**Hand-over after the visit: arm support for overhead orchard work**

The customer makes hand tools for fruit growers and sells through farm dealers. Its users prune, thin and pick under grape and pear trellises, with both arms up for hours. They want an upper-arm assist exoskeleton: worn like a rucksack, it carries the weight of each raised arm at the height the wearer chooses.

**What it must do**
- Carry 65 N on each upper arm, 300 mm ahead of the shoulder joint: 20 N m a shoulder. Survive twice that.
- Hold anywhere from 60° below level to 40° above, and settle by no more than 40 mm at the rest. An empty rest must stay put too.
- Let the wearer change height with both hands on the tools.
- Never drop an arm when power fails, and never trap one: there must be a way out by hand.
- Take a sideways shove of 100 N at the rest.

**Wearer and surroundings**
- Backs of 350 to 420 mm from the middle of the belt to the shoulder joint; upper arms that differ by 50 mm.
- 3.8 kg in all.
- No wider than 700 mm with the arms forward, to pass between posts. No cable may hang outside where twigs can hook it.
- Rain and spray: IP44.
- 6 V from throwaway cells that any village shop sells. A set must last two working days with 1,000 changes of height.

**Business**
- 600 a year.
- Dealers want a shelf price under 1,200 euros, which leaves about 500 for parts and assembly. Tooling must pay back at this volume.
- The customer has a machine shop and an assembly room. Its regular suppliers cover welding, castings, forgings, plastics, rubber, sheet metal, tube work, extrusions, springs, heat treatment, plating, sewing and electronics.

The designer's answer:

**What the shoulder has to hold**

65 N at 300 mm is 19.5 N m, so each shoulder is rated at 20 N m and proved at 40. The load also lies about 60 mm outboard of the swing pivot I choose below. That pivot therefore sees 65 N × 306 mm = 20 N m across its pin. The sideways shove is 100 N × 300 mm = 30 N m.

**Hold the arm, don't lift it**

A motor that raises 20 N m through 90° in a second gives 31 W. That is over 5 A from 6 V for each shoulder before losses, too much for small throwaway cells.

A plain balancing spring needs no power, but its torque stays while a lowered arm's lever shortens, so the wearer must press the arm down against it. It is also large. The spring I use to carry the empty rest gives 1.64 N m, so twelve of them would be needed.

So the wearer lifts his own arm and the shoulder only locks. Electricity merely opens the lock, and no power means locked.

**A square tooth, not a brake**

A friction brake at 35 mm radius must hold 20 / 0.035 = 570 N. With two faces and a friction of 0.3 that takes 950 N of clamping, which no small solenoid releases directly. A sawtooth ratchet holds one way only, and the return spring would lift an empty rest off it.

I use a toothed sector of 35 mm radius with parallel-sided gaps and a square-nosed pawl, which holds both ways. Steps of 6° are 31 mm at the rest; 8° would be 42 and miss the limit. A 50 mm wheel at this pitch would have teeth only π × 50 / 60 − 2 = 0.6 mm wide.

At proof load the nose carries 40 / 0.034 = 1,180 N. With this near a tooth's tip, the root sees 1,180 × 1.5 / (5.5 × 1.48² / 6) = 880 MPa. Wheel and pawl are therefore hardened 42CrMo4, coated with zinc flake and greased.

The pawl's pin stands almost straight over the nose, 38 mm above it, so even a friction of 0.05 keeps either flank from pushing it out.

**Opening it with both hands full**

The wearer swings his elbow out. A cam on the swing arm then closes a sealed ball switch at 22°, and a push solenoid lifts the pawl. The cam's resistance tells him where the point is.

The solenoid's 2.5 mm stroke acts 27 mm from the pawl's pin and moves the nose 3.5 mm, against an engagement of 2.2. It is deliberately weak. Under the rated load, friction on the nose is about 590 × 0.1 = 59 N at 38 mm, while the solenoid gives 8 N at 27 mm. A false signal can't drop a loaded arm; the wearer must ease it first. A rubber button on the pod works the same pawl by thumb when the cells are flat.

**An empty rest that follows**

A flat spiral of 9 × 1.2 spring strip carries the rest's own weight while the lock is open. At 6.7 N mm a degree and 245° of wind, it gives 1.64 N m with the arm level. At the lowest stop it reaches 2.13 N m and 6 × 2,130 / (9 × 1.2²) = 990 MPa. A bought rotary damper keeps an empty rest from flying up.

**Thin shoulders, carried on bushes**

The lock lies flat between two milled 6061 plates, and the pod is 58 mm thick. The plates turn on a hollow 42CrMo4 shaft and the aluminium collar clamped on it, in flanged polymer bushes 16.5 mm apart. The sideways shove puts 30 / 0.0165 = 1.8 kN on each, about 14 MPa on the shorter one. Ball bearings would be larger across and need seals.

The swing arm turns on a 10 mm stainless pin, in bushes 42 mm apart that carry about 480 N each. Two M4 cap screws in arc slots end the swing. In the shove they take about 30 / 0.015 / 2 = 1 kN each.

**An open trough for the arm**

A closed cuff would hold the arm captive. I use an open trough in PA6-GF30 with a 4.5 mm wall, lined with foam. It rides on a 30 × 8 bar by a milled carriage.

A clamp alone would depend on how hard the knob is turned. The knob's stud therefore also drops into one of nine scallops, 8 mm apart, which gives 64 mm of adjustment.

**A frame that leaves the spine free**

A single central spine would press on the vertebrae. Two uprights, 162 mm apart, stand beside them. Each has a 28 mm deep section with 4 mm rails and a thin web. At 40 N m of forward bending this bears about 56 MPa beside an oblong hole.

A box-tube crossbar and a laser-cut back plate join the tops, and a waist plate joins the feet. The belt screws to that plate at five heights, 25 mm apart.

**Processes for 600 a year**

The cost aim rules out dies for casting or forging. Plates, swing arms, clevises and wheels are milled, and one version of each serves both sides; the lock plates carry holes for either hand. The return spring is one spring turned over.

The covers are ASA, which stands sun and rain, in two-plate moulds. Walls are 2 mm with 2° of draft, and openings sit on the parting line where possible. Holes across the draw, in the waist box and the trough, are drilled in jigs. Pads and belt are die cut. Bushes, damper, solenoid, switches, knob, buckle and cell holder are bought.

**Cables without loops**

Four AA cells and the board sit in a waist box. The cables climb the uprights' inner faces. Each solenoid's cable goes on through the crossbar, unplugs on the swing arm and passes through the hollow lift shaft. Slack inside the crossbar takes up the swing.

Ties alone would leave each cable free for 70 mm or more above the upper tie, and the swing switches' cables bow 25 mm inward there. A moulded cover on each upright's inner face therefore closes them in, from the waist box up to the crossbar and over the switch's end. It is 9 mm deep inside along the upright and 27 mm at the top. Behind the upright, where the solenoid's cable turns up into the crossbar, a 2 mm fin of the upright closes the cover's side. Two screws through the upright's web hold it.
 Rubber seals and foam gaskets close the board's room, and the wings beside it drain. Solenoid plugs have three poles and swing-switch plugs two, so the two kinds can't be swapped.

**Assembly and service**

Each lock is stacked on its inner plate, greased and closed by the outer one, which slips off by hand once spring, damper and screws are out. Damper and spring follow, the lock is proved at 40 N m, and pod covers, shell and trough complete the unit. The frame is bolted up, the swing arms are pinned in, and each arm unit is fixed with one nut. The shoulder covers, the cable covers, the waist box and the harness come last.

**Check against the brief**

- Rated load and twice that: not shown yet; the proof is to be tested. The wheel's teeth, at 880 MPa before any notch effect, are what to watch: 42CrMo4 tempered to the usual yield of 900 MPa has hardly any margin, so a higher hardness must be specified and fatigue worked out.
- Holding range: met, 70° below to 50° above against 60° and 40°, in 21 catches.
- Settling: to be tested. One step is about 35 mm with the trough fully out, and flex and play come on top. The trough's sag of 2.5 leaves under 3 of the 40 mm for all other flex and play, which must be worked out first; if they take more, a larger wheel with finer steps is needed. An empty rest is held both ways.
- Height change with hands on the tools: to be tested with wearers.
- Power failure: met for a locked arm, as the spring keeps the lock in. During a change of height the wearer carries the arm himself. The way out by hand is there, but neither release opens a loaded lock.
- Sideways shove: to be tested, once the stop screws' bending and strength class are worked out.
- Back length: met, 335 to 435 mm for 350 to 420. Arm length: met, 64 mm for 50. There is no width setting; the free swing has to take up a wider chest.
- Mass: missed. Frame and harness 1.93 kg plus two arm units of 1.25 comes to an estimated 4.4 kg. The 0.63 kg too much is spread over many parts, and thinner uprights, bars and lock plates would save only some of it, so before release the customer has to say whether he takes a vest of 4.4 kg or a little more.
- Width: met, 2 × (130 + 128 + 40) = 596 mm of 700.
- No hanging cables: met on the arms, where they run inside; between the uprights to be tested among twigs. There the covers' room is 27 mm deep where the cables reach 25, and the gaps round the covers are about 3 mm. The uprights' own oblong holes, 11 mm wide, stay open beside the cables, and the trial must show that no twig catches there. The lamp on top of the box stays in sight.
- IP44: missed at the pods, whose 5 × 2.5 mm drains admit the standard's 1 mm wire to the solenoid's room; they must be narrowed below 1 mm or screened. The rest is to be tested.
- Cells: to be tested. 1,000 changes of height with both arms are 2,000 releases, which at an estimated 1.5 A s take 0.83 Ah, and 15 mA over 16 hours adds 0.24. The total of 1.07 Ah must still be set against what AA cells give in pulses of 1.2 A.
- Cost: not costed, so neither the 500 euros nor the tooling's payback at 600 a year is shown; both need quotes before release. The missing motors, shared metal parts, bought units and simple moulds serve it. Twelve of the fifteen plastic moulds are for handed parts, and that is the price of covers that fit each side.
- The loaded trough sags an estimated 2.5 mm toward a shell 3 mm away. At twice the load it would come about 5 mm and touch, so the gap must grow past that, or the shell be calculated for the contact. Either way this gap needs a trial up to 130 N, which the shell must survive.

design.py (build123d, millimetres) builds the pieces and their assembly, and ends with product, the parts list, where each made piece names the folder of its shop programs. Its other words: bodies: what moves as one, the first standing still; joins: how the copies of a body hold; joints: a tree, each at 0 in the pose drawn; holds_by: the pair that keeps a setting, or hand, or load; stops: copies that meet at the end of a range; followers: pushed along until they touch; springs: their two ends; cables: drawn only; order: each copy with the way it comes from, and how far; show: about six seconds of the product at work; stands: false if it is held, hung or bolted down; bends: pressed aside as the other moves; carries: the load of its use; yearly: how many are made in a year; spec: the ratings, loads, sizes and flows of such a product; drives: what moves each axis; tools: tool points with their payload. Part 1 of 4:

FILE: design.py
"""The wearer faces +x. Each arm unit swings freely about an upright pin behind the shoulder blade, lifts about a level
shaft in its pod, where a pawl in a toothed wheel locks it both ways, and ends in a scoop that slides along the link.
Pieces of an arm unit are drawn for the right side: x along the link, y up, z outboard."""

import functools
import math

from build123d import *


RIGHT, LEFT = SIDES = (1, -1)
UP = (Align.CENTER, Align.CENTER, Align.MIN)
DOWN = (Align.CENTER, Align.CENTER, Align.MAX)

SWING_Y = 130  # swing pin from the middle of the back
LIFT_Z = 450  # lift shaft above the belt's lower edge
POD_OFFSET = 128  # swing pin to the pod's seam
SWING_RANGE = (-9, 40)  # outward from straight ahead
LOCK_RANGE = (-70, 50)  # upward from level: the lowest catch, where a rest is parked, and the highest
OVER_TRAVEL = 3  # the stops lie half a pitch past the last catches, so that the pawl can always swing out
LIFT_RANGE = (LOCK_RANGE[0] - OVER_TRAVEL, LOCK_RANGE[1] + OVER_TRAVEL)
SWING = {RIGHT: 10, LEFT: 0}
LIFT = {RIGHT: -10, LEFT: -4}

# Mouldings
WALL = 2
DRAFT = 2
PIN_DRAFT = 1  # of wells, bosses and ribs
WELL_WALL = 2  # wall and floor of a screw well
M3_WELL, M4_WELL = 7, 9
M3_CLEAR, M4_CLEAR, M5_CLEAR, M4_SINK = 3.4, 4.5, 5.5, 9
PILOT, BOSS_D = 2.3, 6  # for the 2.9 screws for plastics

# Pod
POD_OUTLINE = [(124, -2), (114, 30), (92, 49), (58, 57), (16, 53), (-25, 40), (-62, 22), (-83, -2), (-84, -28), (-66, -49), (-25, -57), (30, -57), (85, -53), (113, -35)]
POD_CROWN, POD_HEIGHT, POD_FULLNESS = (45, 0), 40, 2.5
POD_DEPTH, POD_EDGE = 18, 11  # inner cover
STEP_AT, STEP_SLOPE, STEP_FALL = (45, -35, 27), 5, 3  # foot of the step in the outer face, and how it runs
LIP, LIP_HEIGHT, LIP_PLAY = 0.9, 2, 0.15  # overlap of the two covers
NOSE_SCREW, TAIL_SCREW = (112, 8), (-68, -16)
COVER_SCREWS = [(10, 31), (10, -31), (80, 24), (80, -24)]
DRAINS, DRAIN_W, DRAIN_H = [(60, -55, 0), (-76, -39, -50), (117, -24, 70)], 5, 2.5  # x, y and turn: notches at the lowest places of a level, a raised and a parked pod
BUTTON_AT, BUTTON_TILT = (20, 53.5), 12
BUTTON_L, BUTTON_W, BUTTON_H, BUTTON_SKIN, BUTTON_LIP, BUTTON_NECK = 42, 21, 8, 1.5, 2.5, 3
BUTTON_STUD, BUTTON_REACH = (16, 6), 8  # the stud under the cap's roof, and how far it reaches into the pod

# Lock
TOOTH_PITCH, WHEEL_D, WHEEL_T, WHEEL_HUB = 6, 70, 5.5, 27  # both faces are ground, for the bushes' flanges run on them
GAP_W, GAP_DEPTH, GAP_R, TOOTH_R = 2, 2.6, 0.8, 0.3  # the gaps have parallel walls, and hold a rest against the arm and against its own spring
SECTOR_OVERRUN, SECTOR_CORNER = 7, 1.5  # degrees of plain rim past the last gaps
WHEEL_HEX, HEX_CORNERS, HEX_FILLET, WHEEL_HOLE, WHEEL_HOLE_R, WHEEL_HOLE_ANGLES = 13, 14.6, 0.5, 16, 20.5, (-42, 22)
STOP_R, STOP_PIN, STOP_PIN_L, STOP_ARM = 26, 6, 22, 13
STOP_SLEEVE, STOP_SLEEVE_L = 10.3, 7.5  # a sleeve of 5.5 x 10, as it is when stretched onto the pin
PAWL_AT, PAWL_T, PAWL_HUB, PAWL_PIN, PAWL_PIN_L, PAWL_BUSH, PAWL_BUSH_L = (35, 38), 7.6, 16, 8, 20, 10, 7  # the pin stands over the nose, so that neither flank cams it out
NOSE_W, NOSE_DEPTH, NOSE_R = 1.7, 2.2, 0.4
STEM_X, STEM_HEEL, STEM_TOP = (37.6, 42.5), -4, (40, 31)
PAWL_TAIL, PAWL_TAIL_X, PAWL_FILLET, PAWL_OPEN = (21, 30), (56, 67), 2.2, 7.5  # a thumb can turn it so far, to the spring seat
LEVER_AT, LEVER_W = -5, 7  # the thumb lever's tip, along the button; it lies across the push, 16 from the pin, and would only bind at a friction of 1.6
SOLENOID_X, SOLENOID_L, SOLENOID_W, SOLENOID_H, SOLENOID_HOLES, SOLENOID_AXIS = 62, 30, 16, 14, 15, 7.5
STROKE, LOST_MOTION, PUSH_PIN, PLUNGER_D, SOLENOID_POLE = 2.5, 0.3, 2, 5.5, 9
SEAT_Y, SEAT_SIZE, SEAT_PAD, SEAT_PLAY, SPRING_POCKET, SPRING_POCKET_DEPTH = 39, 10, 5, 0.1, 5.5, 2
PAWL_SPRING_D, PAWL_SPRING_WIRE, PAWL_SPRING_FREE, PAWL_SPRING_COILS = 5, 0.3, 14, 8  # 0.5 N with the pawl in, 0.7 with it out
PAWL_SPRING_L = SEAT_Y - SEAT_SIZE / 2 - PAWL_TAIL[1] + 2 * SPRING_POCKET_DEPTH
PLATE_T, PLATE_GAP, PLATE_CORNER = 3, 15, 7
PLATE_FACE = PLATE_GAP / 2 + PLATE_T  # outer faces of the pair, from the seam
PLATE_EDGE = [(-53, 9), (-20, 37), (14, 37), (33, 46), (74, 46), (88, 20), (105, 15)]  # the upper half
SIDE_WINDOWS, OUTER_WINDOWS = [(32, 0, 24, 44), (60, 22, 18, 18), (60, -22, 18, 18)], [(21, 23, 16, 16), (21, -23, 16, 16), (64, 0, 14, 52)]  # x, y, width and height
SPACERS = [(-46, 0), (SOLENOID_X, -SEAT_Y), (SOLENOID_X, SEAT_Y)]
JOURNAL, LIFT_BUSH_D, LIFT_BUSH_FLANGE, LIFT_BUSH_BOSS, END_PLAY = 16, 18, 24, 28, 0.25  # the play on each side of the wheel takes what bar and spacers stray
INNER_BUSH_L, OUTER_BUSH_L = 12, 9  # the pair bears 8 kN each, 16 apart
INNER_HUB, OUTER_HUB = [WHEEL_T / 2 + END_PLAY + length for length in (INNER_BUSH_L, OUTER_BUSH_L)]  # the plates' hubs end with the bushes, so far from the seam
PRESS, SLIP, RUNNING, HEX_PLAY, LEAD_IN = 0.02, 0.03, 0.05, 0.1, 0.4  # holes for pins under and over size; journals under size; hexagons over size
SHAFT_D, SHAFT_HEX, SHAFT_THREAD, SHAFT_BORE, SHAFT_ENDS = 12, 10, 8, 4.8, (-49, 25.5)
CIRCLIP_GROOVE, CIRCLIP_SLOT, CIRCLIP_EDGE, CIRCLIP_T = 7.6, 0.9, 0.8, 0.8  # DIN 471 8, which keeps the spring drum on the shaft
LINER = (4, 5)  # sleeving that is squeezed in the shaft and keeps the cable off its edges
DAMPER_D, DAMPER_T, DAMPER_ROTOR, DAMPER_HEX = 30, 8, 14, 8  # an unlocked, empty rest comes to its top stop at 75 to 100 degrees a second
DAMPER_HOLES, DAMPER_EAR, DAMPER_FLANGE_T = 38, 8, 1.5
DRUM_D, DRUM_CUP, DRUM_BOSS, DRUM_BOSS_H, DRUM_GAP, DRUM_RIM = 22, 15, 13, 0.5, 0.2, 1  # the cup is the circlip's room; the rim closes the slots
DRUM_BUSH, DRUM_BUSH_L = 13, 6  # a flanged plastic bush in the cup keeps the cable off the rim
DRUM_SLOTS, DRUM_SLOT_W, DRUM_SLOT_R = (80, 180, 280), 1.6, 7.4  # with the hexagon, the three slots set the preload in steps of 20 degrees, 0.13 N m
COIL_W, COIL_T, COIL_GAP, COIL_STEP, COIL_HALF_TURNS = 9, 1.2, 0.3, 0.9, 12  # a flat spiral of strip, held at both ends: 6.7 N mm a degree; the gap is to the drum, the step from one half turn to the next
COIL_BEND, COIL_TANG_R, COIL_HOOK = 1.2, 7.6, 3  # the inside radius of the tang's bend, where the tang ends, and the straight end of the hook
COIL_PRELOAD = 245  # degrees wound up with the arm level: 1.64 N m, and 990 MPa at the lowest stop; at every height a fifth or more of it is left over the rest's weight and friction
POST_X, POST_SPAN, POST_L, POST_PAD, PAD_TOP = 48, 20, 16, 11, 15  # the spring's tail runs over one post and hooks round the other, so far along it
POD_CLIP_AT = (POST_X, -12)
SHOULDER_D, SHOULDER_HEAD, SHOULDER_THREAD, SHOULDER_NECK = 6, (10, 4.5), (5, 9.5), (3.86, 2.4)  # shoulder screws ISO 7379: diameters and lengths

# Link and scoop
BAR_W, BAR_T, BAR_ENDS, BAR_BOLTS, BAR_BOLT_L = 30, 8, (73, 250), (79, 98), 20  # the bolts' shoulders fit reamed holes
KNOB_X, TRAVEL, SLOT_W, SLOT_OVERRUN = 196, 32, 5.5, 2  # the shell's slot runs on past the bar's
SETTING_PITCH, SCALLOP_D, SCALLOP_DEPTH = 8, 8, 1.5  # the knob's stud drops into one of nine scallops of the bar's slot
KNOB_D, KNOB_H, KNOB_HUB, KNOB_BORE, KNOB_Z = 25, 16, 12, 10, 14  # star knob, DIN 6336
STUD_D, STUD_ENDS, STUD_THREAD_L, STUD_SPIGOT, STUD_COLLAR = 5, (-15.5, 19), 11, (7.8, 1.2), (12, 3)  # from the bar's outer face
KNOB_PIN, KNOB_PIN_L, KNOB_PIN_Z = 2, 10, 18
SHELL_ENDS, PANEL_FRONT, PANEL_Y, PANEL_Z, PANEL_STEP = (134, 270), 252, (-27, 32), 13, 7
SHELL_SCREWS, SHELL_SCREW_SINK, SHELL_SCREW_BORE = (148, 242), 4.5, 6.5
SHELL_GAP, SHELL_SWELL, SHELL_NOSE = 3, 1.5, 20  # the loaded scoop comes 2.5 nearer at most
SHELL_CORNER = (22, 34)  # the round rear corner of its trough, along the link and across it
DISH_L, DISH_W, DISH_DEPTH, TICK_Y = 90, 26, 0.6, 8  # the shallow dish round the slot, and the scale in it
CARRIAGE_L, CARRIAGE_W, CARRIAGE_WEB, CARRIAGE_PLAY = 48, 38, 8, 0.4  # the play takes the extruded bar's tolerance
CARRIAGE_LIP, CARRIAGE_MOUTH = 2, 25  # its lips reach over the bar
SCOOP_SCREWS = [(x, y) for x in (-18, 18) for y in (-9, 9)]
SCOOP_R, SCOOP_T, SCOOP_Y, SCOOP_LIP = 51, 4.5, -14, 35  # inside radius, wall, height of its middle, degrees past the bottom
SCOOP_WALL_Z = -BAR_T / 2 - CARRIAGE_WEB
SCOOP_Z = SCOOP_WALL_Z - SCOOP_T - SCOOP_R
SCOOP_ENDS, SCOOP_ROUND = (169, 390), 2  # its rim is round on the arm's side
SCOOP_EDGE = [(160, 24), (250, 24), (272, -13), (343, -13), (367, -53), (400, -54)]  # top edge of its outer wall; the tongue runs straight to its tip
PAD_ENDS, PAD_T, PAD_ARC = (180, 345), 4, (-31, 66)

# Shoulder: x outboard from the swing pin, y up from the lift shaft, z to the rear
CLEVIS_Y, CLEVIS_H, CLEVIS_LUG, CLEVIS_X, CLEVIS_Z = -66, 68, 8, (-45, -23, 9), (-19, 10)
CLEVIS_RELIEF, CLEVIS_CORNER, CLEVIS_TIP = 7, (21, 16), 13  # its front is stepped back at the inner corners and the lugs' tips, for lightness
CROSS_SCREWS, UPRIGHT_SCREWS, BLOCK_SCREWS = (-34, 11), (26, -6), (-28, 28)  # x and y; y and z; x and y
CROSS_DEPTH, UPRIGHT_DEPTH, BLOCK_DEPTH, FOOT_DEPTH = 10, 14, 10, 12  # of their threads
SENSOR_THREAD, SENSOR_PITCH, SENSOR_L, SENSOR_NUT, SENSOR_GAP = 10, 1, 38, (16, 5), 0.5  # a ball plunger with a switch in it, screwed in until it stands so far off the cam, and locked
BALL_D, BALL_STROKE = 6, 2  # the switch closes at half the stroke
CAM_R, CAM_ARC, CAM_RAMP, CAM_H, CAM_PLAY, CAM_CORNER = 21.6, (26, 45), 40, 8, 0.1, 1
CAM_SCREW_R, CAM_THREAD = 12.5, 3
SWING_PIN, SWING_PIN_HEAD, SWING_PIN_TOP, SWING_PIN_GROOVE, GROOVE_W, E_CLIP_T = 10, 14, 2.5, 8, 1.1, 1  # DIN 6799 8
BUSH_D, BUSH_L, BUSH_FLANGE, BUSH_T = 12, 10, 18, 1
ARM_T, ARM_WEB, ARM_H, ARM_LUG = 18, 3, 49.8, (91, 107)
ARM_TAIL, ARM_TAIL_T = 19, 8
ARM_POCKET = [(10, -86), (37, -86), (80, -42), (72, -32), (37, -47), (25, -55), (10, -55)]
ARM_SCREWS, ARM_BOSS = [(26, -85), (98, -20)], 10
SWING_STOP_R, SWING_STOP_HEAD, SWING_STOP_DEPTH, STOP_PLAY = 15, 7, 10, 0.3  # two cap screws M4 in the tail, whose heads run in the clevis
PLUG_AT, PLUG_TURN, PLUG_SIZE, CLIP_SPAN = (41, -43), 45, (20, 7, 5.4), 19  # where the arm unit's lead unplugs, between two clips
CLIP_W, CLIP_T, CLIP_BEND, CLIP_HOLE, CLIP_REACH, CLIP_END, CLIP_LEGS = 10, 1.2, 1, 4.4, 9.5, 14.5, 2.6  # nylon P-clip for 3 mm
SLEEVE_X, SLEEVE_Z, SLEEVE_FLARE = (14.5, 108), 18, 36
SLEEVE_OUTLINE = [(5, -103), (45, -103), (118, -28), (118, 24), (62, 24), (38, -29), (5, -29)]
BLOCK_X, BLOCK_H, BLOCK_BACK, BLOCK_R, BLOCK_EDGE = (-44.5, 14.5), 114, 52, 22, 15
BLOCK_WINDOW = (78, 38)  # its height, and how far back it reaches

# Frame
CROSSBAR_H, CROSSBAR_D, CROSSBAR_WALL, CROSSBAR_END, CROSSBAR_ACCESS, GROMMET_Y, GROMMET_HOLE = 40, 20, 1.5, -23, 10, 60, 5
BUNG_DEPTH, BUNG_FLANGE, BUNG_SQUEEZE, BUNG_WALL, BUNG_MOUTH_R = 6, 2, 0.2, 2.5, 1.5  # the open rubber bungs in its ends keep the cables off its edges
UPRIGHT_W, UPRIGHT_T, UPRIGHT_RAIL, UPRIGHT_WEB, UPRIGHT_ROUND = 28, 8, 4, 2, 1.5
UPRIGHT_Y = SWING_Y + CLEVIS_X[0] - UPRIGHT_T / 2
UPRIGHT_X, UPRIGHT_Z, UPRIGHT_KNEES, UPRIGHT_BEND = (4.5, 46), (420, 55), (292, 147), 150
UPRIGHT_POCKET_Z, UPRIGHT_HOLES, UPRIGHT_HOLE_L, UPRIGHT_HOLE_W, UPRIGHT_EYE_Z = (334, 134), (294, 237, 180), (20, 28, 36), 11, 322
FOOT_SCREWS = (65, 115)
UPRIGHT_FIN = [(-7, 300), (-7, 363.5), (-28.5, 363.5), (-28.5, 338), (-14, 300)]  # closes the cable cover's side behind the rear rail
# Cable cover: x to the rear, y up, and depth from the upright's inner face; a channel, then a hood under the crossbar and over the swing switch's end
CABLE_COVER_SKIN = [([(-58, 149.5), (-26, 149.5), (12.6, 290), (12, 312), (-16.5, 312), (-19.5, 290)], 11),
                    ([(-17.5, 300), (14, 300), (28.5, 338), (28.5, 363.5), (9.5, 363.5), (9.5, 398), (-17.5, 398)], 29)]
CABLE_COVER_ROOM = [([(-57.1, 145), (-29.3, 145), (10.5, 290), (10.5, 308), (-14.8, 308), (-17.4, 290)], 9),
                    ([(-15.5, 302), (12.6, 302), (26.5, 338.4), (26.5, 396), (-15.5, 396)], 27)]  # open toward the waist box and the crossbar
CABLE_COVER_SCREWS = [(-28, 210), (-4.5, 311.5)]  # one in the channel and one in the hood, between the upright's holes
SHEET_T, M3_CLINCH, M4_CLINCH = 1.5, (4.2, 6.3, 1.5), (5.4, 7.9, 2)  # self-clinching nuts: hole, body, height
BACK_X, WAIST_X = -CLEVIS_Z[0], UPRIGHT_X[1] + UPRIGHT_W / 2  # rear faces of the back plate and the waist plate
YOKE_W, YOKE_TOP = 140, 462

# Waist box: x across, y up, z to the rear
BOX_Z = 108
BOX_W, BOX_H, BOX_DEPTH, WING_W, WING_H, WING_DEPTH, WING_Y = 116, 132, 43, 210, 100, 40, -10
BOX_DRAIN = 52  # rain that follows the uprights into the wings leaves here
PARTITION_X, PARTITION_T, PARTITION_DRAFT = 46, 1.5, 0.6  # two walls part the wings from the board's dry room
GASKET_T, GASKET_GAP, GASKET_PLAY, SPIGOT_D = 3, 2, 0.3, 6.5  # closed-cell foam, squeezed by a third when the screw wells' spigots stand on the plate
BOX_GASKET_W, BOX_GASKET_ROUND, BOX_GASKET_WINDOW = 97, 4, [(27, 59), (27, 34), (42, 34)]  # a quarter of its window
SEAL_Y, SEAL_W, SEAL_H, SEAL_TAPER, SEAL_ROUND = -22, 14, 10, 10, 3  # the notch in each partition that takes a cable seal
SEAL_SQUEEZE, SEAL_LIP, SEAL_LIP_T, SEAL_PITCH, SEAL_HOLE, SEAL_HOLE_H = 0.5, 1.5, 1.5, 5, 2.6, 5
LID_RIB, LID_RIB_T, LID_RIB_ROUND, LID_GASKET_W = (87, 70), 1.2, 6, 6  # inside the lid's drained rim, a rib stands on a gasket all round the cells
LID_W, LID_H, LID_DEPTH = 102, 118, 19
BOX_SCREWS = [(x, y) for x in (-35, 35) for y in (-43, 43)]
LID_SCREWS, INSERT_HOLE, INSERT_L = [(0, -46), (0, 46)], 4, 5
HOLDER_L, HOLDER_W, HOLDER_H, HOLDER_FLOOR, HOLDER_SCREWS, LEAD_HOLE = 58, 63, 15, 1.5, [(-12, -15), (12, 15)], (-35.5, 0, 5)
CELL_D, CELL_L, CELL_PITCH = 14.3, 50.3, 15  # AA, IEC LR6
BOARD_L, BOARD_W, BOARD_T, BOARD_Z, BOARD_HOLE = 64, 44, 1.6, 32, 3.2
SOCKET_SIZES = {  # length, width, height, and height with the plug; a dead middle pole keeps unlike leads from changing places
    "Board socket": (5.9, 4.5, 6, 8), "Solenoid socket": (7.9, 4.5, 6, 8),  # JST PH, two and three poles
    "Supply socket": (7.4, 5.75, 7, 9.8), "Switch socket": (9.9, 5.75, 7, 9.8),  # JST XH, two and three poles
}
BOARD_SCREWS = [(x, y) for x in (-28, 28) for y in (-18, 18)]
SOCKETS = [(-16, 17), (-1, 17), (16, 17), (-18, -17), (-5, -17), (7, -17), (18, -17)]  # on the board: lamp, switch, cells, then the swing switch and the solenoid whose cables climb each upright
SOCKET_KINDS = ["Board socket", "Switch socket", "Supply socket", "Board socket", "Solenoid socket", "Solenoid socket", "Board socket"]
SWITCH_AT, SWITCH_HOLE, SWITCH_BEZEL, SWITCH_SEAL = (0, 21), 15, 18, (1, 0.8)  # x and z on the box's underside, out of the rain; its seal, free and squeezed
LAMP_AT, LAMP_D, LAMP_HOLE = (22, 21), 5, 5.1  # x and z on the box's top, where it is potted in

# Harness. A leg of a band is a straight (length, width at its end) or a bend (angle, inside radius, slant of the fold, width at its end)
WEBBING_T, STRAP_T, BELT_T, HIP_PAD_T, BACK_PAD_T = 1.5, 5, 2, 6, 10
STRAP_W, BELT_W, BELT_Z = 25, 50, 65
BELT_CORNER, BACK_PAD_CORNER, STRAP_CORNER, CLOTH_HOLE = 12, 25, 8, 5
HIP_BELT = [(0, 130), (89, 130), (90, 51, 0, 126), (97, 112), (55, 72, 0, 84), (16, 78)]
BACK_SETTINGS = range(-50, 51, 25)  # the belt goes on so much higher or lower, by a row of holes, for backs of 335 to 435 from belt to lift shaft
HIP_SCREW_X, HEAD_HOLE, WASHER_HOLE = 52, 9, 14
HIP_SCREWS = [(HIP_SCREW_X, y) for y in BACK_SETTINGS]
BELT_START = 159.5
BELT_WEBBING = [(0, BELT_W), (52, BELT_W), (90, 74, 0, BELT_W), (32.5, BELT_W), (-180, 2.5, 0, BELT_W), (32.5, BELT_W), (-70, 80.5, 0, BELT_W), (5, BELT_W)]
BACK_PAD = [(0, 270), (142, 270), (20, 60, 0, 230), (97, 190), (-20, 60, 0, 180), (50, 170)]
SIDE_STRAP_FOOT, SIDE_STRAP_LEAN = (124, 92), 22
SIDE_STRAP = [(0, STRAP_W), (205, STRAP_W), (180, 1.75, -4, STRAP_W), (150, STRAP_W)]
LADDER_PITCH, LADDER_BAR = 18, 3.5
STRAP_LOOP = [(0, STRAP_W), (45, STRAP_W), (180, 2.5, 0, STRAP_W), (45, STRAP_W)]
STRAP_GAP = 14  # from the ladder lock's upper bar to the shoulder strap's end
SHOULDER_STRAP = [(0, 30), (66, 38), (-124, 14, 57, 46), (60, 46), (-102, 59, -38, 46), (50, 46), (-72, 43, -2, 46), (57, 46)]
STRAP_SCREWS = (12, 32)  # from the strap's upper end
BELT_WASHER, SQUEEZE = (12, 1), 0.8  # large washer M4, and what it leaves of the cloth's thickness
BUCKLE_AT, BUCKLE_L, BUCKLE_W, BUCKLE_H, BUCKLE_BAR, BUCKLE_SLOT = 289.5, 78, 57, 10, 5, 4.6
TIE_W, TIE_T, CABLE_D, LEAD_D = 3.6, 1, 3, 1.4


def tan(degrees):
    return math.tan(math.radians(degrees))


def polar(radius, degrees):
    return Vector(radius * math.cos(math.radians(degrees)), radius * math.sin(math.radians(degrees)))


def cone(x, y, z0, z1, d, draft=PIN_DRAFT):
    """A drafted pin of diameter d at z0 that widens toward z1."""
    return Solid.make_cone(d / 2, d / 2 + abs(z1 - z0) * tan(draft), abs(z1 - z0), Plane((x, y, z0), z_dir=(0, 0, z1 - z0)))


def rod(x, y, z0, z1, d):
    return Solid.make_cylinder(d / 2, abs(z1 - z0), Plane((x, y, min(z0, z1))))


def drilled(d, depth):
    """A blind hole with the drill's point, down from z = 0."""
    return turned([(0, 0), (d, 0), (d, -depth), (0, -depth - 0.3 * d)])


def notch(x0, x1, y0, y1, z0, z1):
    """A drafted block, of these sizes at z1, that widens toward the parting at z0."""
    with BuildPart() as block:
        with BuildSketch(Plane.XY.offset(z1)):
            with Locations(((x0 + x1) / 2, (y0 + y1) / 2)):
                Rectangle(abs(x1 - x0), abs(y1 - y0))
        extrude(amount=z0 - z1, taper=-DRAFT)
    return block.part


def cup(x, y, width, height, z0, z1, corner, edge, wall=0):
    """The skin of a drafted box that is open at z0; with wall, the room in it."""
    with BuildPart() as box:
        with BuildSketch(Plane.XY.offset(z0)):
            with Locations((x, y)):
                RectangleRounded(width - 2 * wall, height - 2 * wall, corner - wall)
        extrude(amount=z1 - z0 - wall, taper=DRAFT)
        fillet(box.faces().sort_by(Axis.Z)[-1].edges(), edge - wall)
    return box.part


def moulded(skin, inside, outside):
    """A moulding: its skin, less what the core forms from inside and what the cavity forms from outside."""
    with BuildPart() as piece:
        add(skin)
        add(inside, mode=Mode.SUBTRACT)
        if outside:
            add(outside, mode=Mode.SUBTRACT)
    return piece.part


def other_hand(piece):
    with BuildPart() as mirrored:
        add(piece)
        mirror(about=Plane.XY, mode=Mode.REPLACE)
    return mirrored.part


# ---------------------------------------------------------------- Pod covers


def pod_section(z, inset=0, shrink=1):
    """The pod's outline at height z, set in by inset and drawn together toward the crown by shrink."""
    guide, crown, count = Edge.make_spline([Vector(p) for p in POD_OUTLINE], periodic=True), Vector(POD_CROWN), 28
    points = [guide @ (k / count) + (guide % (k / count)).rotate(Axis.Z, 90) * inset for k in range(count)]
    return Face(Wire([Edge.make_spline([crown + (p - crown) * shrink + (0, 0, z) for p in points], periodic=True, parameters=list(range(count + 1)))]))


def pod_dome(wall):
    """The outer cover's skin or room, with the step along its lower face."""
    sections = []
    for angle in range(0, 85, 7):
        ray = polar(1, angle)
        ray /= (ray.X**POD_FULLNESS + ray.Y**POD_FULLNESS) ** (1 / POD_FULLNESS)
        sections.append(pod_section(ray.Y * (POD_HEIGHT - wall), wall, ray.X * (1 - tan(DRAFT) * ray.Y)))
    with BuildPart() as dome:
        loft(sections)
        with BuildSketch(Plane(Location(STEP_AT, (0, -STEP_FALL, STEP_SLOPE))) * Plane.YZ.location) as step:
            Polygon((0, 0), (8, 20), (-30, 20), (-30, -19), align=None)
            fillet(step.vertices().sort_by_distance((0, 0))[0], 2)
            if wall:
                offset(amount=wall)
        extrude(amount=150, both=True, mode=Mode.SUBTRACT)
    return dome.part


def pod_tray(wall):
    """The inner cover's skin or room: a drafted wall, a round edge and a flat floor."""
    straight = POD_DEPTH - POD_EDGE
    rows = [(z, 0) for z in ([LIP_HEIGHT + 1] if wall else []) + [0, -straight / 2]]
    rows += [(-straight - (v := polar(POD_EDGE - wall, angle)).Y, POD_EDGE - wall - v.X) for angle in (0, 17, 34, 51, 68, 85)]
    return Solid.make_loft([pod_section(z, wall + inset - z * tan(DRAFT)).outer_wire() for z, inset in rows])


def button_opening():
    with BuildPart() as opening:
        with BuildSketch(Location((*BUTTON_AT, 0), (0, 0, BUTTON_TILT)) * Plane.XZ.location):
            SlotOverall(BUTTON_L - 2 * BUTTON_LIP, BUTTON_W - 2 * BUTTON_LIP)
        extrude(amount=7, both=True)
    return opening.part


def bar_notch(z0, z1):
    return notch(POD_OUTLINE[0][0] - 5.5, POD_OUTLINE[0][0] + 5, -BAR_W / 2 - 0.5, BAR_W / 2 + 0.5, z0, z1)


@functools.cache
def pod_cover_forms():
    wells = [(*NOSE_SCREW, BAR_T / 2), (*TAIL_SCREW, 0)]
    with BuildPart() as inside:
        add(pod_dome(WALL))
        extrude(pod_section(-1, LIP), amount=1 + LIP_HEIGHT + LIP_PLAY, dir=(0, 0, 1))  # rebate for the inner cover's lip
        add(button_opening())
        add(bar_notch(-1, BAR_T / 2 + 0.5))
        add([cone(x, y, z, POD_HEIGHT, M3_WELL + 2 * WELL_WALL) for x, y, z in wells], mode=Mode.SUBTRACT)
    with BuildPart() as outside:
        add([cone(x, y, z + WELL_WALL, POD_HEIGHT + 2, M3_WELL) for x, y, z in wells])
        add([rod(x, y, z, z + WELL_WALL, M3_CLEAR) for x, y, z in wells])
    return pod_dome(0), inside.part, outside.part


def make_right_pod_cover():
    return moulded(*pod_cover_forms())


def make_left_pod_cover():
    return other_hand(make_right_pod_cover())


@functools.cache
def pod_tray_forms():
    with BuildPart() as skin:
        add(pod_tray(0))
        extrude(pod_section(-1, LIP + LIP_PLAY), amount=1 + LIP_HEIGHT, dir=(0, 0, 1))  # lip
    with BuildPart() as inside:
        add(pod_tray(WALL))
        add(button_opening())
        add(bar_notch(LIP_HEIGHT + 1, -BAR_T / 2 - 0.5))
        add([Location((x, y, 0), (0, 0, turn)) * notch(-DRAIN_W / 2, DRAIN_W / 2, -6, 6, LIP_HEIGHT + 1, -DRAIN_H) for x, y, turn in DRAINS])
        add([cone(x, y, -PLATE_FACE, -POD_DEPTH, M3_WELL + 2 * WELL_WALL) for x, y in COVER_SCREWS], mode=Mode.SUBTRACT)
        add(cone(*TAIL_SCREW, 0, -POD_DEPTH, BOSS_D), mode=Mode.SUBTRACT)
        add(cone(*TAIL_SCREW, WALL - POD_DEPTH, 1, PILOT - 0.2, 0.5))
    with BuildPart() as outside:
        add([cone(x, y, -PLATE_FACE - WELL_WALL, -POD_DEPTH - 1, M3_WELL) for x, y in COVER_SCREWS])
        add([rod(x, y, -PLATE_FACE - WELL_WALL, -PLATE_FACE, M3_CLEAR) for x, y in COVER_SCREWS])
        add(cone(0, 0, WALL + 0.5 - POD_DEPTH, -POD_DEPTH - 1, JOURNAL + 1))  # round the shaft's collar
    return skin.part, inside.part, outside.part


def make_right_pod_tray():
    return moulded(*pod_tray_forms())


def make_left_pod_tray():
    return other_hand(make_right_pod_tray())


@functools.cache
def release_button_forms():
    """A rubber cap, held by its neck in the pod's seam; a thumb presses its stud onto the pawl's lever."""
    with BuildPart() as skin:
        with BuildSketch():
            SlotOverall(BUTTON_L, BUTTON_W)
        extrude(amount=BUTTON_H, taper=DRAFT)
        fillet(skin.faces().sort_by(Axis.Z)[-1].edges(), 6)
        with BuildSketch():
            SlotOverall(BUTTON_L - 2 * BUTTON_LIP, BUTTON_W - 2 * BUTTON_LIP)
        extrude(amount=-BUTTON_NECK)
        with BuildSketch(Plane.XY.offset(-BUTTON_NECK)):
            SlotOverall(BUTTON_L - BUTTON_LIP, BUTTON_W - BUTTON_LIP)
        extrude(amount=-BUTTON_SKIN)
    with BuildPart() as inside:
        with BuildSketch(Plane.XY.offset(-BUTTON_NECK - BUTTON_SKIN)):
            SlotOverall(BUTTON_L - 2 * (BUTTON_LIP + BUTTON_SKIN), BUTTON_W - 2 * (BUTTON_LIP + BUTTON_SKIN))
        extrude(amount=BUTTON_NECK + BUTTON_H, taper=PIN_DRAFT)
        fillet(inside.faces().sort_by(Axis.Z)[-1].edges(), 2)
    with BuildPart() as stud:
        with BuildSketch(Plane.XY.offset(-BUTTON_REACH)):
            RectangleRounded(*BUTTON_STUD, 1)
        extrude(amount=BUTTON_REACH + BUTTON_H - BUTTON_SKIN / 2, taper=-PIN_DRAFT)
    return skin.part + stud.part, inside.part - stud.part, None


def make_release_button():
    return moulded(*release_button_forms())


# ---------------------------------------------------------------- Lock

WHEEL_PHASE = sum(LIFT_RANGE) / 2  # lift at which the stop pin is in the middle of its slots
STOP_AT = polar(STOP_R, 180 + WHEEL_PHASE)
STOP_SLOT = STOP_SLEEVE + 2 * STOP_PLAY
STOP_ARC = LIFT_RANGE[1] - LIFT_RANGE[0] - 2 * math.degrees(STOP_PLAY / STOP_R)
GAPS = range(LOCK_RANGE[0], LOCK_RANGE[1] + 1, TOOTH_PITCH)  # where their middles stand
PLATE_BOSS = PLATE_FACE - BAR_T / 2  # height of the bosses above a plate's outer face
BUSH_SEAT = WHEEL_T / 2 + END_PLAY + BUSH_T  # where a bush's flange lies, from the seam: level with the bar's bosses
PAWL_PINS = [PAWL_AT, (PAWL_AT[0], -PAWL_AT[1])]  # one for each hand
COIL_RADII = [DRUM_D / 2 + COIL_GAP + COIL_T / 2 + k * COIL_STEP for k in range(COIL_HALF_TURNS + 1)]
POST_REACH = (SHOULDER_D + COIL_T) / 2  # from the middle of the spring's tail to the middle of a post
TAIL_ANGLE = math.degrees(math.acos((COIL_RADII[-1] + POST_REACH) / POST_X))  # where the tail leaves the spiral
TAIL_L = POST_X * math.sin(math.radians(TAIL_ANGLE))
NEAR_POST = Vector(COIL_RADII[-1] - POST_REACH, POST_SPAN - TAIL_L).rotate(Axis.Z, TAIL_ANGLE)
POSTS = [(NEAR_POST.X, NEAR_POST.Y), (POST_X, 0)]
POST_HOLES, POD_CLIP_HOLES = [*POSTS, (NEAR_POST.X, -NEAR_POST.Y)], [POD_CLIP_AT, (POD_CLIP_AT[0], -POD_CLIP_AT[1])]  # for either hand
DAMPER_SCREWS = [(0, y * DAMPER_HOLES / 2) for y in (-1, 1)]
SOLENOID_SCREWS = [(SOLENOID_X, y * SOLENOID_HOLES / 2) for y in (-1, 1)]
LEVER_TIP = Vector(BUTTON_AT) + Vector(LEVER_AT, -BUTTON_REACH - LOST_MOTION - LEVER_W / 2).rotate(Axis.Z, BUTTON_TILT)


def plate_outline():
    with BuildSketch() as outline:
        Polygon(*[(x, -y) for x, y in PLATE_EDGE], *PLATE_EDGE[::-1], align=None)
        fillet(outline.vertices(), PLATE_CORNER)
    return outline.sketch


def plate_bosses(seat_pads=False):
    """What looks at the other plate; a pad beside the spring seat keeps that from turning."""
    with BuildSketch() as bosses:
        Circle(LIFT_BUSH_BOSS / 2)
        with Locations(*PAWL_PINS):
            Circle(PAWL_HUB / 2 - 1)
        with Locations((sum(BAR_BOLTS) / 2, 0)):
            RectangleRounded(2 * (sum(BAR_BOLTS) / 2 - BAR_ENDS[0]), BAR_W - 6, 3)
        if seat_pads:
            with Locations(*[(SOLENOID_X + (SEAT_SIZE + SEAT_PAD) / 2 + SEAT_PLAY, y * SEAT_Y) for y in (-1, 1)]):
                RectangleRounded(SEAT_PAD, SEAT_SIZE, 1)
    return bosses.sketch


def side_hub():
    with BuildSketch() as hub:
        Circle(LIFT_BUSH_FLANGE / 2)
    return hub.sketch


def damper_flange():
    """The damper's foot with its two ears, and the outer plate's hub under it."""
    slant = math.degrees(math.asin((DAMPER_D - DAMPER_EAR) / DAMPER_HOLES))
    body, ear = polar(DAMPER_D / 2, slant), polar(DAMPER_EAR / 2, slant) + (0, DAMPER_HOLES / 2)
    half = [(ear.X, -ear.Y), (body.X, -body.Y), (body.X, body.Y), (ear.X, ear.Y)]
    with BuildSketch() as flange:
        Circle(DAMPER_D / 2)
        with Locations(*DAMPER_SCREWS):
            Circle(DAMPER_EAR / 2)
        Polygon(*half, *[(-x, -y) for x, y in half], align=None)
    return flange.sketch


def outer_pads():
    """They carry the spring's posts and the cable's clip."""
    with BuildSketch() as pads:
        for x, y in (POSTS[0], POD_CLIP_HOLES[1]):
            with Locations((x, 0)):
                SlotCenterToCenter(2 * y, POST_PAD, rotation=90)
    return pads.sketch


def plate_windows(sizes):
    with BuildSketch() as windows:
        for x, y, width, height in sizes:
            with Locations((x, y)):
                SlotOverall(height, width, rotation=90) if height > width else Circle(width / 2)
    return windows.sketch


def stop_slot():
    with BuildSketch() as slot:
        SlotArc(CenterArc((0, 0), STOP_R, 180 - STOP_ARC / 2, STOP_ARC, mode=Mode.PRIVATE), STOP_SLOT)
    return slot.sketch


def lock_plate(bosses, hub, hub_top, windows, pin_hole):
    """What both plates of the lock have; z = 0 is the outer face."""
    with BuildPart() as plate:
        extrude(plate_outline(), amount=PLATE_T, dir=(0, 0, 1))
        extrude(bosses, amount=PLATE_BOSS)
        extrude(hub, amount=hub_top - PLATE_FACE, dir=(0, 0, -1))
        extrude(stop_slot() + plate_windows(windows), amount=PLATE_T, dir=(0, 0, 1), mode=Mode.SUBTRACT)
        for places, d in [([(0, 0)], LIFT_BUSH_D), (PAWL_PINS, pin_hole), ([(x, 0) for x in BAR_BOLTS], SHOULDER_D + SLIP), (SPACERS, M4_CLEAR)]:
            with Locations(*places):
                Hole(d / 2)
        chamfer([e for e in plate.edges().filter_by(GeomType.CIRCLE) if e.center().Z > PLATE_T + 1 and round(2 * e.radius) in (LIFT_BUSH_D, PAWL_PIN)], LEAD_IN)
    return plate.part


def make_side_plate():
    """The inner plate: the pawl's pin is pressed into it, and it carries the solenoid and the pod's covers."""
    with BuildPart() as plate:
        add(lock_plate(plate_bosses(seat_pads=True), side_hub(), INNER_HUB, SIDE_WINDOWS, PAWL_PIN - PRESS))
        for places, d in [(SOLENOID_SCREWS, M3_CLEAR), (COVER_SCREWS, 3)]:
            with Locations(*places):
                Hole(d / 2)
    return plate.part


def make_outer_plate():
    """It slips over the pawl's pin and the shaft, and comes off by hand once its screws are out."""
    with BuildPart() as plate:
        add(lock_plate(plate_bosses(), damper_flange(), OUTER_HUB, OUTER_WINDOWS, PAWL_PIN + SLIP))
        extrude(outer_pads(), amount=PLATE_FACE - PAD_TOP)
        for places, d in [(POST_HOLES, SHOULDER_THREAD[0]), (POD_CLIP_HOLES, 4), (DAMPER_SCREWS, 3)]:
            with Locations(*places):
                Hole(d / 2)
    return plate.part


def toothed(blank, angles):
    """The blank with a square gap in its rim at each of these angles, and the teeth's corners rounded."""
    with BuildSketch() as outline:
        add(blank)
        with Locations(*[Rot(0, 0, angle) * Pos(WHEEL_D / 2, 0) for angle in angles]):
            RectangleRounded(2 * GAP_DEPTH, GAP_W, GAP_R, mode=Mode.SUBTRACT)
        fillet([v for v in outline.vertices() if abs(Vector(v).length - WHEEL_D / 2) < 0.01 and min((Vector(v) - polar(WHEEL_D / 2, angle)).length for angle in angles) < GAP_W / 2 + 0.01], TOOTH_R)
    return outline.sketch


def wheel_blank(stock=0):
    """A sector for the teeth, and an arm for the stop pin."""
    start, arc = GAPS[0] - SECTOR_OVERRUN, GAPS[-1] - GAPS[0] + 2 * SECTOR_OVERRUN
    with BuildSketch() as outline:
        with BuildLine():
            rim = CenterArc((0, 0), WHEEL_D / 2 + stock, start, arc)
            Polyline(rim @ 1, (0, 0), rim @ 0)
        make_face()
        fillet([v for v in outline.vertices() if Vector(v).length > WHEEL_HUB], SECTOR_CORNER)
        Circle(WHEEL_HUB / 2)
        SlotCenterPoint(STOP_AT / 2, (0, 0), STOP_ARM)
        fillet([v for v in outline.vertices() if abs(Vector(v).length - WHEEL_HUB / 2) < 0.01], 3)
    return outline.sketch


WHEEL_HOLES = [polar(WHEEL_HOLE_R, angle) for angle in WHEEL_HOLE_ANGLES]


def make_ratchet_wheel():
    with BuildPart() as wheel:
        extrude(toothed(wheel_blank(), GAPS), amount=WHEEL_T / 2, both=True)
        with BuildSketch() as holes:
            RegularPolygon((WHEEL_HEX + HEX_PLAY) / 2, 6, major_radius=False)
            fillet(holes.vertices(), HEX_FILLET)
            with Locations(*WHEEL_HOLES):
                Circle(WHEEL_HOLE / 2)
            with Locations(STOP_AT):
                Circle((STOP_PIN - PRESS) / 2)
        extrude(amount=WHEEL_T, both=True, mode=Mode.SUBTRACT)
    return wheel.part


def pawl_outline():
    """About the pawl's pin: a square nose that enters a gap of the wheel, a tail for solenoid and spring, and a lever for the thumb."""
    pivot, tip = Vector(PAWL_AT), WHEEL_D / 2 - NOSE_DEPTH
    (low, high), (x0, x1), (neck, end) = PAWL_TAIL, STEM_X, PAWL_TAIL_X
    nose = [Vector(tip, way * NOSE_W / 2) for way in (1, -1)]
    stem = [(WHEEL_D / 2 + 1, -NOSE_W / 2), (x1, STEM_HEEL), STEM_TOP]
    tail = [(neck + 2, low), (end, low), (end, high), (neck - 2, high), (STEM_TOP[0], PAWL_AT[1]), (PAWL_AT[0] - PAWL_HUB / 4, PAWL_AT[1]), (x0, NOSE_W / 2)]
    with BuildSketch() as outline:
        Polygon(*[Vector(p) - pivot for p in (*nose, *stem, *tail)], align=None)
        Circle(PAWL_HUB / 2)
        SlotCenterPoint((LEVER_TIP - pivot) / 2, (0, 0), LEVER_W)
        fillet([outline.vertices().sort_by_distance(p - pivot)[0] for p in nose], NOSE_R)
        fillet([v for v in outline.vertices() if min((Vector(v) - p + pivot).length - reach for p, reach in ((nose[0], NOSE_W + 1), (LEVER_TIP, LEVER_W))) > 0], PAWL_FILLET)
    return outline.sketch


def make_pawl():
    with BuildPart() as pawl:
        extrude(pawl_outline(), amount=PAWL_T / 2, both=True)
        Hole(PAWL_BUSH / 2)
        with Locations(Location((SOLENOID_X - PAWL_AT[0], PAWL_TAIL[1] - PAWL_AT[1], 0), (-90, 0, 0))):
            add(drilled(SPRING_POCKET, SPRING_POCKET_DEPTH), mode=Mode.SUBTRACT)
    return pawl.part


def make_spring_seat():
    """The third spacer, square, with a pocket for the pawl spring."""
    with BuildPart() as seat:
        Box(SEAT_SIZE, SEAT_SIZE, PLATE_GAP)
        Hole(2)
        with Locations(Location((0, -SEAT_SIZE / 2, 0), (90, 0, 0))):
            Cylinder(SPRING_POCKET / 2, SPRING_POCKET_DEPTH, align=DOWN, mode=Mode.SUBTRACT)
    return seat.part


def make_pawl_spring():
    return ring(PAWL_SPRING_D - 2 * PAWL_SPRING_WIRE, PAWL_SPRING_D, PAWL_SPRING_L)


def turned(profile):
    """A round piece from its half section, (diameter, z)."""
    with BuildPart() as piece:
        with BuildSketch(Plane.XZ):
            Polygon(*[(d / 2, z) for d, z in profile], align=None)
        revolve(axis=Axis.Z)
    return piece.part


def ring(bore, outside, length, z=0):
    return turned([(bore, z), (outside, z), (outside, z + length), (bore, z + length)])


LUG_Z = [x - POD_OFFSET for x in ARM_LUG]  # the swing arm's lug along the lift shaft
SHAFT_HEX_Z = (LUG_Z[0] + 0.5, LUG_Z[1] + 1)
SHAFT_RELIEF, SHAFT_RELIEF_L = 6.4, 2
WHEEL_HEX_Z, JOURNAL_END, DAMPER_CORNERS = (0.3 - WHEEL_T / 2, WHEEL_T / 2), OUTER_HUB - 0.3, 9  # the hexagon is shorter than the wheel is thick, so that the nut clamps the wheel
CIRCLIP_Z, SHAFT_TIP = SHAFT_ENDS[1] - CIRCLIP_EDGE - CIRCLIP_SLOT, DAMPER_HEX - RUNNING
SHAFT_PROFILE = [(SHAFT_THREAD - 1.6, SHAFT_ENDS[0]), (SHAFT_THREAD, SHAFT_ENDS[0] + 0.8), (SHAFT_THREAD, SHAFT_HEX_Z[0]), (SHAFT_HEX, SHAFT_HEX_Z[0]), (SHAFT_D - RUNNING, SHAFT_HEX_Z[0] + 1), (SHAFT_D - RUNNING, WHEEL_HEX_Z[0]),
                 (HEX_CORNERS, WHEEL_HEX_Z[0]), (HEX_CORNERS, WHEEL_HEX_Z[1]), (JOURNAL - RUNNING, WHEEL_HEX_Z[1]), (JOURNAL - RUNNING, JOURNAL_END - 0.5),
                 (JOURNAL - 1, JOURNAL_END), (DAMPER_CORNERS, JOURNAL_END), (DAMPER_CORNERS, CIRCLIP_Z - 0.5), (SHAFT_TIP, CIRCLIP_Z), (SHAFT_TIP, SHAFT_ENDS[1] - 0.2), (SHAFT_TIP - 0.4, SHAFT_ENDS[1])]
SHAFT_HEXAGONS = [(SHAFT_HEX, *SHAFT_HEX_Z), (WHEEL_HEX, *WHEEL_HEX_Z), (DAMPER_HEX, JOURNAL_END, CIRCLIP_Z)]


def make_lift_shaft():
    """Hollow for the cable; hexagons in the swing arm, the ratchet wheel, and the damper and spring drum; the outer journal; a groove for the circlip."""
    with BuildPart() as shaft:
        add(turned([(SHAFT_BORE, SHAFT_ENDS[0]), *SHAFT_PROFILE, (SHAFT_BORE, SHAFT_ENDS[1])]))
        add(ring(SHAFT_RELIEF, SHAFT_D, SHAFT_RELIEF_L, SHAFT_HEX_Z[0] - SHAFT_RELIEF_L), mode=Mode.SUBTRACT)
        add(ring(CIRCLIP_GROOVE, SHAFT_D, CIRCLIP_SLOT, CIRCLIP_Z), mode=Mode.SUBTRACT)
        for flats, z0, z1 in SHAFT_HEXAGONS:
            with BuildSketch(Plane.XY.offset(z0)):
                Circle(JOURNAL)
                RegularPolygon(flats / 2, 6, major_radius=False, mode=Mode.SUBTRACT)
            extrude(amount=z1 - z0, mode=Mode.SUBTRACT)
    return shaft.part


COLLAR_BORE, COLLAR_D, COLLAR_L, COLLAR_EDGE = SHAFT_D + RUNNING, JOURNAL - RUNNING, -WHEEL_T / 2 - LUG_Z[1], 0.3


def make_shaft_collar():
    """The inner journal; the shaft's nut clamps it between the swing arm and the wheel."""
    with BuildPart() as collar:
        add(ring(COLLAR_BORE, COLLAR_D, COLLAR_L))
        chamfer(collar.edges().filter_by(GeomType.CIRCLE), COLLAR_EDGE)
    return collar.part


DRUM_FOOT = OUTER_HUB + DAMPER_T + DRUM_GAP
COIL_Z = DRUM_FOOT + DRUM_BOSS_H  # the spring's lower edge

DRUM_TOP = COIL_Z + COIL_W + DRUM_RIM


def drum_slots():
    """The drum's section where the spring lies: each slot has a round mouth for the tang's bend."""
    with BuildSketch() as section:
        Circle(DRUM_D / 2)
        with Locations(*[Rot(0, 0, angle) * Pos(DRUM_D / 2, 0) for angle in DRUM_SLOTS]):
            SlotCenterToCenter(DRUM_D - 2 * DRUM_SLOT_R, DRUM_SLOT_W, mode=Mode.SUBTRACT)
        fillet([v for v in section.vertices() if Vector(v).length > DRUM_D / 2 - 0.01 and v.X < DRUM_D / 2 - 1], COIL_BEND)
    return section.sketch


def make_spring_drum():
    """The return spring's arbor, on the shaft's hexagon; its slots are open toward the damper."""
    with BuildPart() as drum:
        extrude(Pos(0, 0, COIL_Z) * drum_slots(), amount=COIL_W)
        add([rod(0, 0, DRUM_FOOT, COIL_Z, DRUM_BOSS), rod(0, 0, COIL_Z + COIL_W, DRUM_TOP, DRUM_D)])
        add(turned([(0, CIRCLIP_Z), (DRUM_CUP, CIRCLIP_Z), (DRUM_CUP, DRUM_TOP - LEAD_IN), (DRUM_CUP + 2 * LEAD_IN, DRUM_TOP), (0, DRUM_TOP)]), mode=Mode.SUBTRACT)
        add(hexagon(DAMPER_HEX + HEX_PLAY, 0, DRUM_TOP), mode=Mode.SUBTRACT)
    return drum.part


def coil_layout(side):
    """The return spring's strip from the inside out: the tang's tip and heading, then legs, each a length or a bend (radius, degrees to the left)."""
    slot, aside, bend = DRUM_SLOTS[1] - LIFT[side], (DRUM_SLOT_W - COIL_T) / 2, COIL_BEND + COIL_T / 2
    lag = math.degrees(math.asin((aside + bend) / (COIL_RADII[0] - bend)))
    spiral = [(COIL_RADII[0], TAIL_ANGLE + lag - slot), *[(radius, -180) for radius in COIL_RADII[1:]]]
    legs = [polar(COIL_RADII[0] - bend, lag).X - COIL_TANG_R, (bend, -90 - lag), *spiral, TAIL_L, (POST_REACH, 90), COIL_HOOK]
    return Vector(COIL_TANG_R, -aside).rotate(Axis.Z, slot), polar(1, slot), legs


def coil_path(side):
    point, heading, legs = coil_layout(side)
    with BuildLine() as path:
        for leg in legs:
            line = JernArc(point, heading, *leg) if isinstance(leg, tuple) else Line(point, point + heading * leg)
            point, heading = line @ 1, line % 1
    return Pos(0, 0, COIL_Z + COIL_W / 2) * path.wire()


def return_spring(side):
    path = coil_path(side)
    with BuildPart() as spring:
        with BuildSketch(Plane(path @ 0, x_dir=(0, 0, 1), z_dir=path % 0)):
            Rectangle(COIL_W, COIL_T)
        sweep(path=path)
    return spring.part


def make_right_return_spring():
    return return_spring(RIGHT)


def make_left_return_spring():
    return other_hand(return_spring(LEFT))


# ---------------------------------------------------------------- Link and scoop


def knob_slot(overrun=0):
    with BuildSketch() as slot:
        with Locations((KNOB_X, 0)):
            SlotOverall(2 * (TRAVEL + overrun) + STUD_D, SLOT_W)
    return slot.sketch


NOSE_HOLES = [(NOSE_SCREW[0], y * NOSE_SCREW[1]) for y in (-1, 1)]  # one for each hand
SETTINGS = range(KNOB_X - TRAVEL, KNOB_X + TRAVEL + 1, SETTING_PITCH)


def make_link_bar():
    with BuildPart() as bar:
        with Locations((sum(BAR_ENDS) / 2, 0)):
            Box(BAR_ENDS[1] - BAR_ENDS[0], BAR_W, BAR_T)
        extrude(knob_slot(), amount=BAR_T, both=True, mode=Mode.SUBTRACT)
        with Locations(*[(x, 0, BAR_T / 2) for x in SETTINGS]):
            Cylinder(SCALLOP_D / 2, SCALLOP_DEPTH, align=DOWN, mode=Mode.SUBTRACT)
        with Locations(*[(x, 0) for x in BAR_BOLTS]):
            Hole((SHOULDER_D + SLIP) / 2)
        with Locations(*NOSE_HOLES):
            Hole(1.5)
        with Locations(*[Location((x, 0, -BAR_T / 2), (180, 0, 0)) for x in SHELL_SCREWS]):
            CounterBoreHole(M3_CLEAR / 2, SHELL_SCREW_BORE / 2, SHELL_SCREW_SINK)
    return bar.part


STUD_SHANK = STUD_D - RUNNING
STUD_LOWER = [(STUD_D - 1, STUD_ENDS[0]), (STUD_D, STUD_ENDS[0] + 0.5), (STUD_D, -STUD_SPIGOT[1]), (STUD_SPIGOT[0] - 0.6, -STUD_SPIGOT[1]), (STUD_SPIGOT[0], 0.3 - STUD_SPIGOT[1]), (STUD_SPIGOT[0], 0), (STUD_COLLAR[0], 0)]
STUD_UPPER = [(STUD_SHANK - 1, STUD_ENDS[1]), (STUD_SHANK, STUD_ENDS[1] - 0.5), (STUD_SHANK, STUD_COLLAR[1]), STUD_COLLAR]


def make_knob_stud():
    """Its collar squeezes the bar under the shell, metal on metal, and its spigot lies in a scallop; two turns lift it clear."""
    with BuildPart() as stud:
        add(turned([(0, STUD_ENDS[0]), *STUD_LOWER, *STUD_UPPER[::-1], (0, STUD_ENDS[1])]))
        with Locations(Location((0, 0, KNOB_PIN_Z - BAR_T / 2), (90, 0, 0))):
            Hole(KNOB_PIN / 2)
    return stud.part


CARRIAGE_SLOT = (BAR_W + CARRIAGE_PLAY, BAR_T + CARRIAGE_PLAY)
CARRIAGE_RIM = CARRIAGE_SLOT[1] + CARRIAGE_LIP


def make_carriage():
    """Its T-slot runs on the bar, and guides it while the knob is slack; the knob's stud draws it tight against the bar's inner face."""
    with BuildPart() as carriage:
        with Locations((0, 0, -CARRIAGE_WEB)):
            Box(CARRIAGE_L, CARRIAGE_W, CARRIAGE_WEB + CARRIAGE_RIM, align=UP)
        Box(CARRIAGE_L, CARRIAGE_MOUTH, CARRIAGE_RIM, align=UP, mode=Mode.SUBTRACT)
        Box(CARRIAGE_L, *CARRIAGE_SLOT, align=UP, mode=Mode.SUBTRACT)
        Hole(STUD_D / 2)
        with Locations(*SCOOP_SCREWS):
            Hole(2)
    return carriage.part


SHELL_R = SCOOP_R + SCOOP_T + SHELL_GAP  # inside, at its mouth
SHELL_RIM_Z = SCOOP_Z + 5  # its lower edge stops short of the trough's bottom, so that it draws


def shell_panel(wall):
    """The raised panel: steep at top and rear, sloping below and in front."""
    base, deep = SCOOP_WALL_Z - 10, PANEL_Z - SCOOP_WALL_Z
    with BuildPart() as panel:
        for z in (base, PANEL_Z - wall):
            down = (PANEL_Z - z) / deep
            x0, x1 = SHELL_ENDS[0] + 1 - down + wall, PANEL_FRONT + down * (SHELL_ENDS[1] - PANEL_FRONT - 2) - 1.2 * wall
            y0, y1 = PANEL_Y[0] - down * PANEL_STEP + wall, PANEL_Y[1] + down - wall
            with BuildSketch(Plane.XY.offset(z)) as section:
                with Locations(((x0 + x1) / 2, (y0 + y1) / 2)):
                    Rectangle(x1 - x0, y1 - y0)
                fillet(section.vertices().group_by(Axis.X)[-1], 15 - wall)
                fillet(section.vertices().group_by(Axis.X)[0], 5 - wall)
        loft(ruled=True)
        fillet(panel.faces().sort_by(Axis.Z)[-1].edges(), 3.5 - wall)
    return panel.part


def shell_barrel(wall, past):
    """The trough under the panel, which closes in on the scoop at its front end."""
    r, (x0, x1) = SHELL_R + WALL - wall, SHELL_ENDS
    profile = [(0, x0 - past), (r + SHELL_SWELL, x0 - past), (r + SHELL_SWELL, x1 - SHELL_NOSE), (r, x1 - 4), (r, x1 + past), (0, x1 + past)]
    return Location((0, SCOOP_Y, SCOOP_Z), (0, 90, 0)) * Rot(0, 0, 90) * turned([(2 * a, x) for a, x in profile])


@functools.cache
def link_shell_forms():
    x0, x1 = SHELL_ENDS
    under = PANEL_Z - WALL
    with BuildPart() as skin:
        add(shell_barrel(0, 10))
        add(notch(x0 + 1.5, x1, SCOOP_Y - 70, PANEL_Y[0] - 2, SHELL_RIM_Z, SCOOP_WALL_Z + 8), mode=Mode.INTERSECT)
        add(shell_panel(0))
    with BuildPart() as inside:
        add(shell_panel(WALL))
        add(notch(x0 - 8, x0 + 5, -BAR_W / 2 - 0.5, BAR_W / 2 + 0.5, SCOOP_WALL_Z, BAR_T / 2 + 0.5))
        add([cone(x, 0, BAR_T / 2, PANEL_Z, BOSS_D) for x in SHELL_SCREWS], mode=Mode.SUBTRACT)
        add([rod(x, 0, 0, under + 0.5, PILOT) for x in SHELL_SCREWS])
        add(split(shell_barrel(WALL, 60), Plane.XZ.offset(3 - PANEL_Y[0]), mode=Mode.PRIVATE))
        with Locations((200, PANEL_Y[0] - 3, SCOOP_WALL_Z + SHELL_GAP)):  # the scoop's wall passes inboard of the panel
            Box(260, 120, 100, align=(Align.CENTER, Align.MIN, Align.MAX))
        with BuildSketch(Plane.XZ.offset(-SCOOP_Y + SHELL_R / 2)):  # the trough's round rear corner
            with Locations((x0, SHELL_RIM_Z)):
                Rectangle(2 * SHELL_CORNER[0], 2 * SHELL_CORNER[1])
            with Locations((x0 + SHELL_CORNER[0], SHELL_RIM_Z + SHELL_CORNER[1])):
                Ellipse(*SHELL_CORNER, mode=Mode.SUBTRACT)
        extrude(amount=SHELL_R / 2 + 10)
    with BuildPart() as outside:
        extrude(Pos(0, 0, under) * knob_slot(SLOT_OVERRUN), amount=2 * WALL, taper=-PIN_DRAFT)
        with BuildSketch(Plane.XY.offset(PANEL_Z - DISH_DEPTH)):
            with Locations((KNOB_X, 0)):
                SlotOverall(DISH_L, DISH_W)
        extrude(amount=2 * DISH_DEPTH, taper=-60)
        with Locations(*[(x, TICK_Y, PANEL_Z - DISH_DEPTH) for x in SETTINGS]):  # the length scale
            Box(1, 4, 0.6)
    return skin.part, inside.part, outside.part


def make_right_link_shell():
    return moulded(*link_shell_forms())


def make_left_link_shell():
    return other_hand(make_right_link_shell())


def trough(radius, x0, x1, top):
    """All that lies inside a U of that radius about the scoop's axis, whose legs lean apart."""
    with BuildPart() as body:
        with BuildSketch(Plane.YZ.offset(x0)):
            with BuildLine():
                lip = Vector(SCOOP_Y, SCOOP_Z) + polar(radius, 180 + SCOOP_LIP)
                ThreePointArc((SCOOP_Y, SCOOP_Z + radius), (SCOOP_Y - radius, SCOOP_Z), lip)
                Polyline(lip, lip + polar(150, 270 + SCOOP_LIP), (top, lip.Y - 150), (top, SCOOP_Z + radius), (SCOOP_Y, SCOOP_Z + radius))
            make_face()
        extrude(amount=x1 - x0, dir=(1, 0, 0))
    return body.part


@functools.cache
def scoop_blank():
    x0, x1 = SCOOP_ENDS
    room = trough(SCOOP_R, x0 - 6, x1 + 6, 61)
    with BuildPart() as scoop:
        add(trough(SCOOP_R + SCOOP_T, x0 - 5, x1 + 5, 60))
        add(room, mode=Mode.SUBTRACT)
        with BuildSketch(Plane.XY.offset(SCOOP_Z)) as side_view:
            Polygon(*SCOOP_EDGE, (SCOOP_EDGE[-1][0], 70), (SCOOP_EDGE[0][0], 70), align=None)
            fillet([v for v in side_view.vertices() if x0 < v.X < x1], 22)
        extrude(amount=200, both=True, mode=Mode.SUBTRACT)
        with BuildSketch(Plane.XZ.offset(SCOOP_R + SCOOP_T + 1 - SCOOP_Y)) as plan:
            lip = SCOOP_Z + polar(SCOOP_R + SCOOP_T, 180 + SCOOP_LIP).Y
            Polygon((x0, lip), (x1, lip), (x1, SCOOP_Z + 20), (x1 - 45, 5), (x0, 5), align=None)
            fillet(plan.vertices().group_by(Axis.X)[-1], 32)
            fillet(plan.vertices().group_by(Axis.X)[0].sort_by(Axis.Y)[0], 20)
        extrude(amount=-100, taper=DRAFT + 1, mode=Mode.INTERSECT)
        inner = [edge for face in scoop.faces() if room.distance_to(face.center()) < 0.01 for edge in face.edges()]
        fillet([edge for edge in inner if inner.count(edge) == 1], SCOOP_ROUND)
    return scoop.part
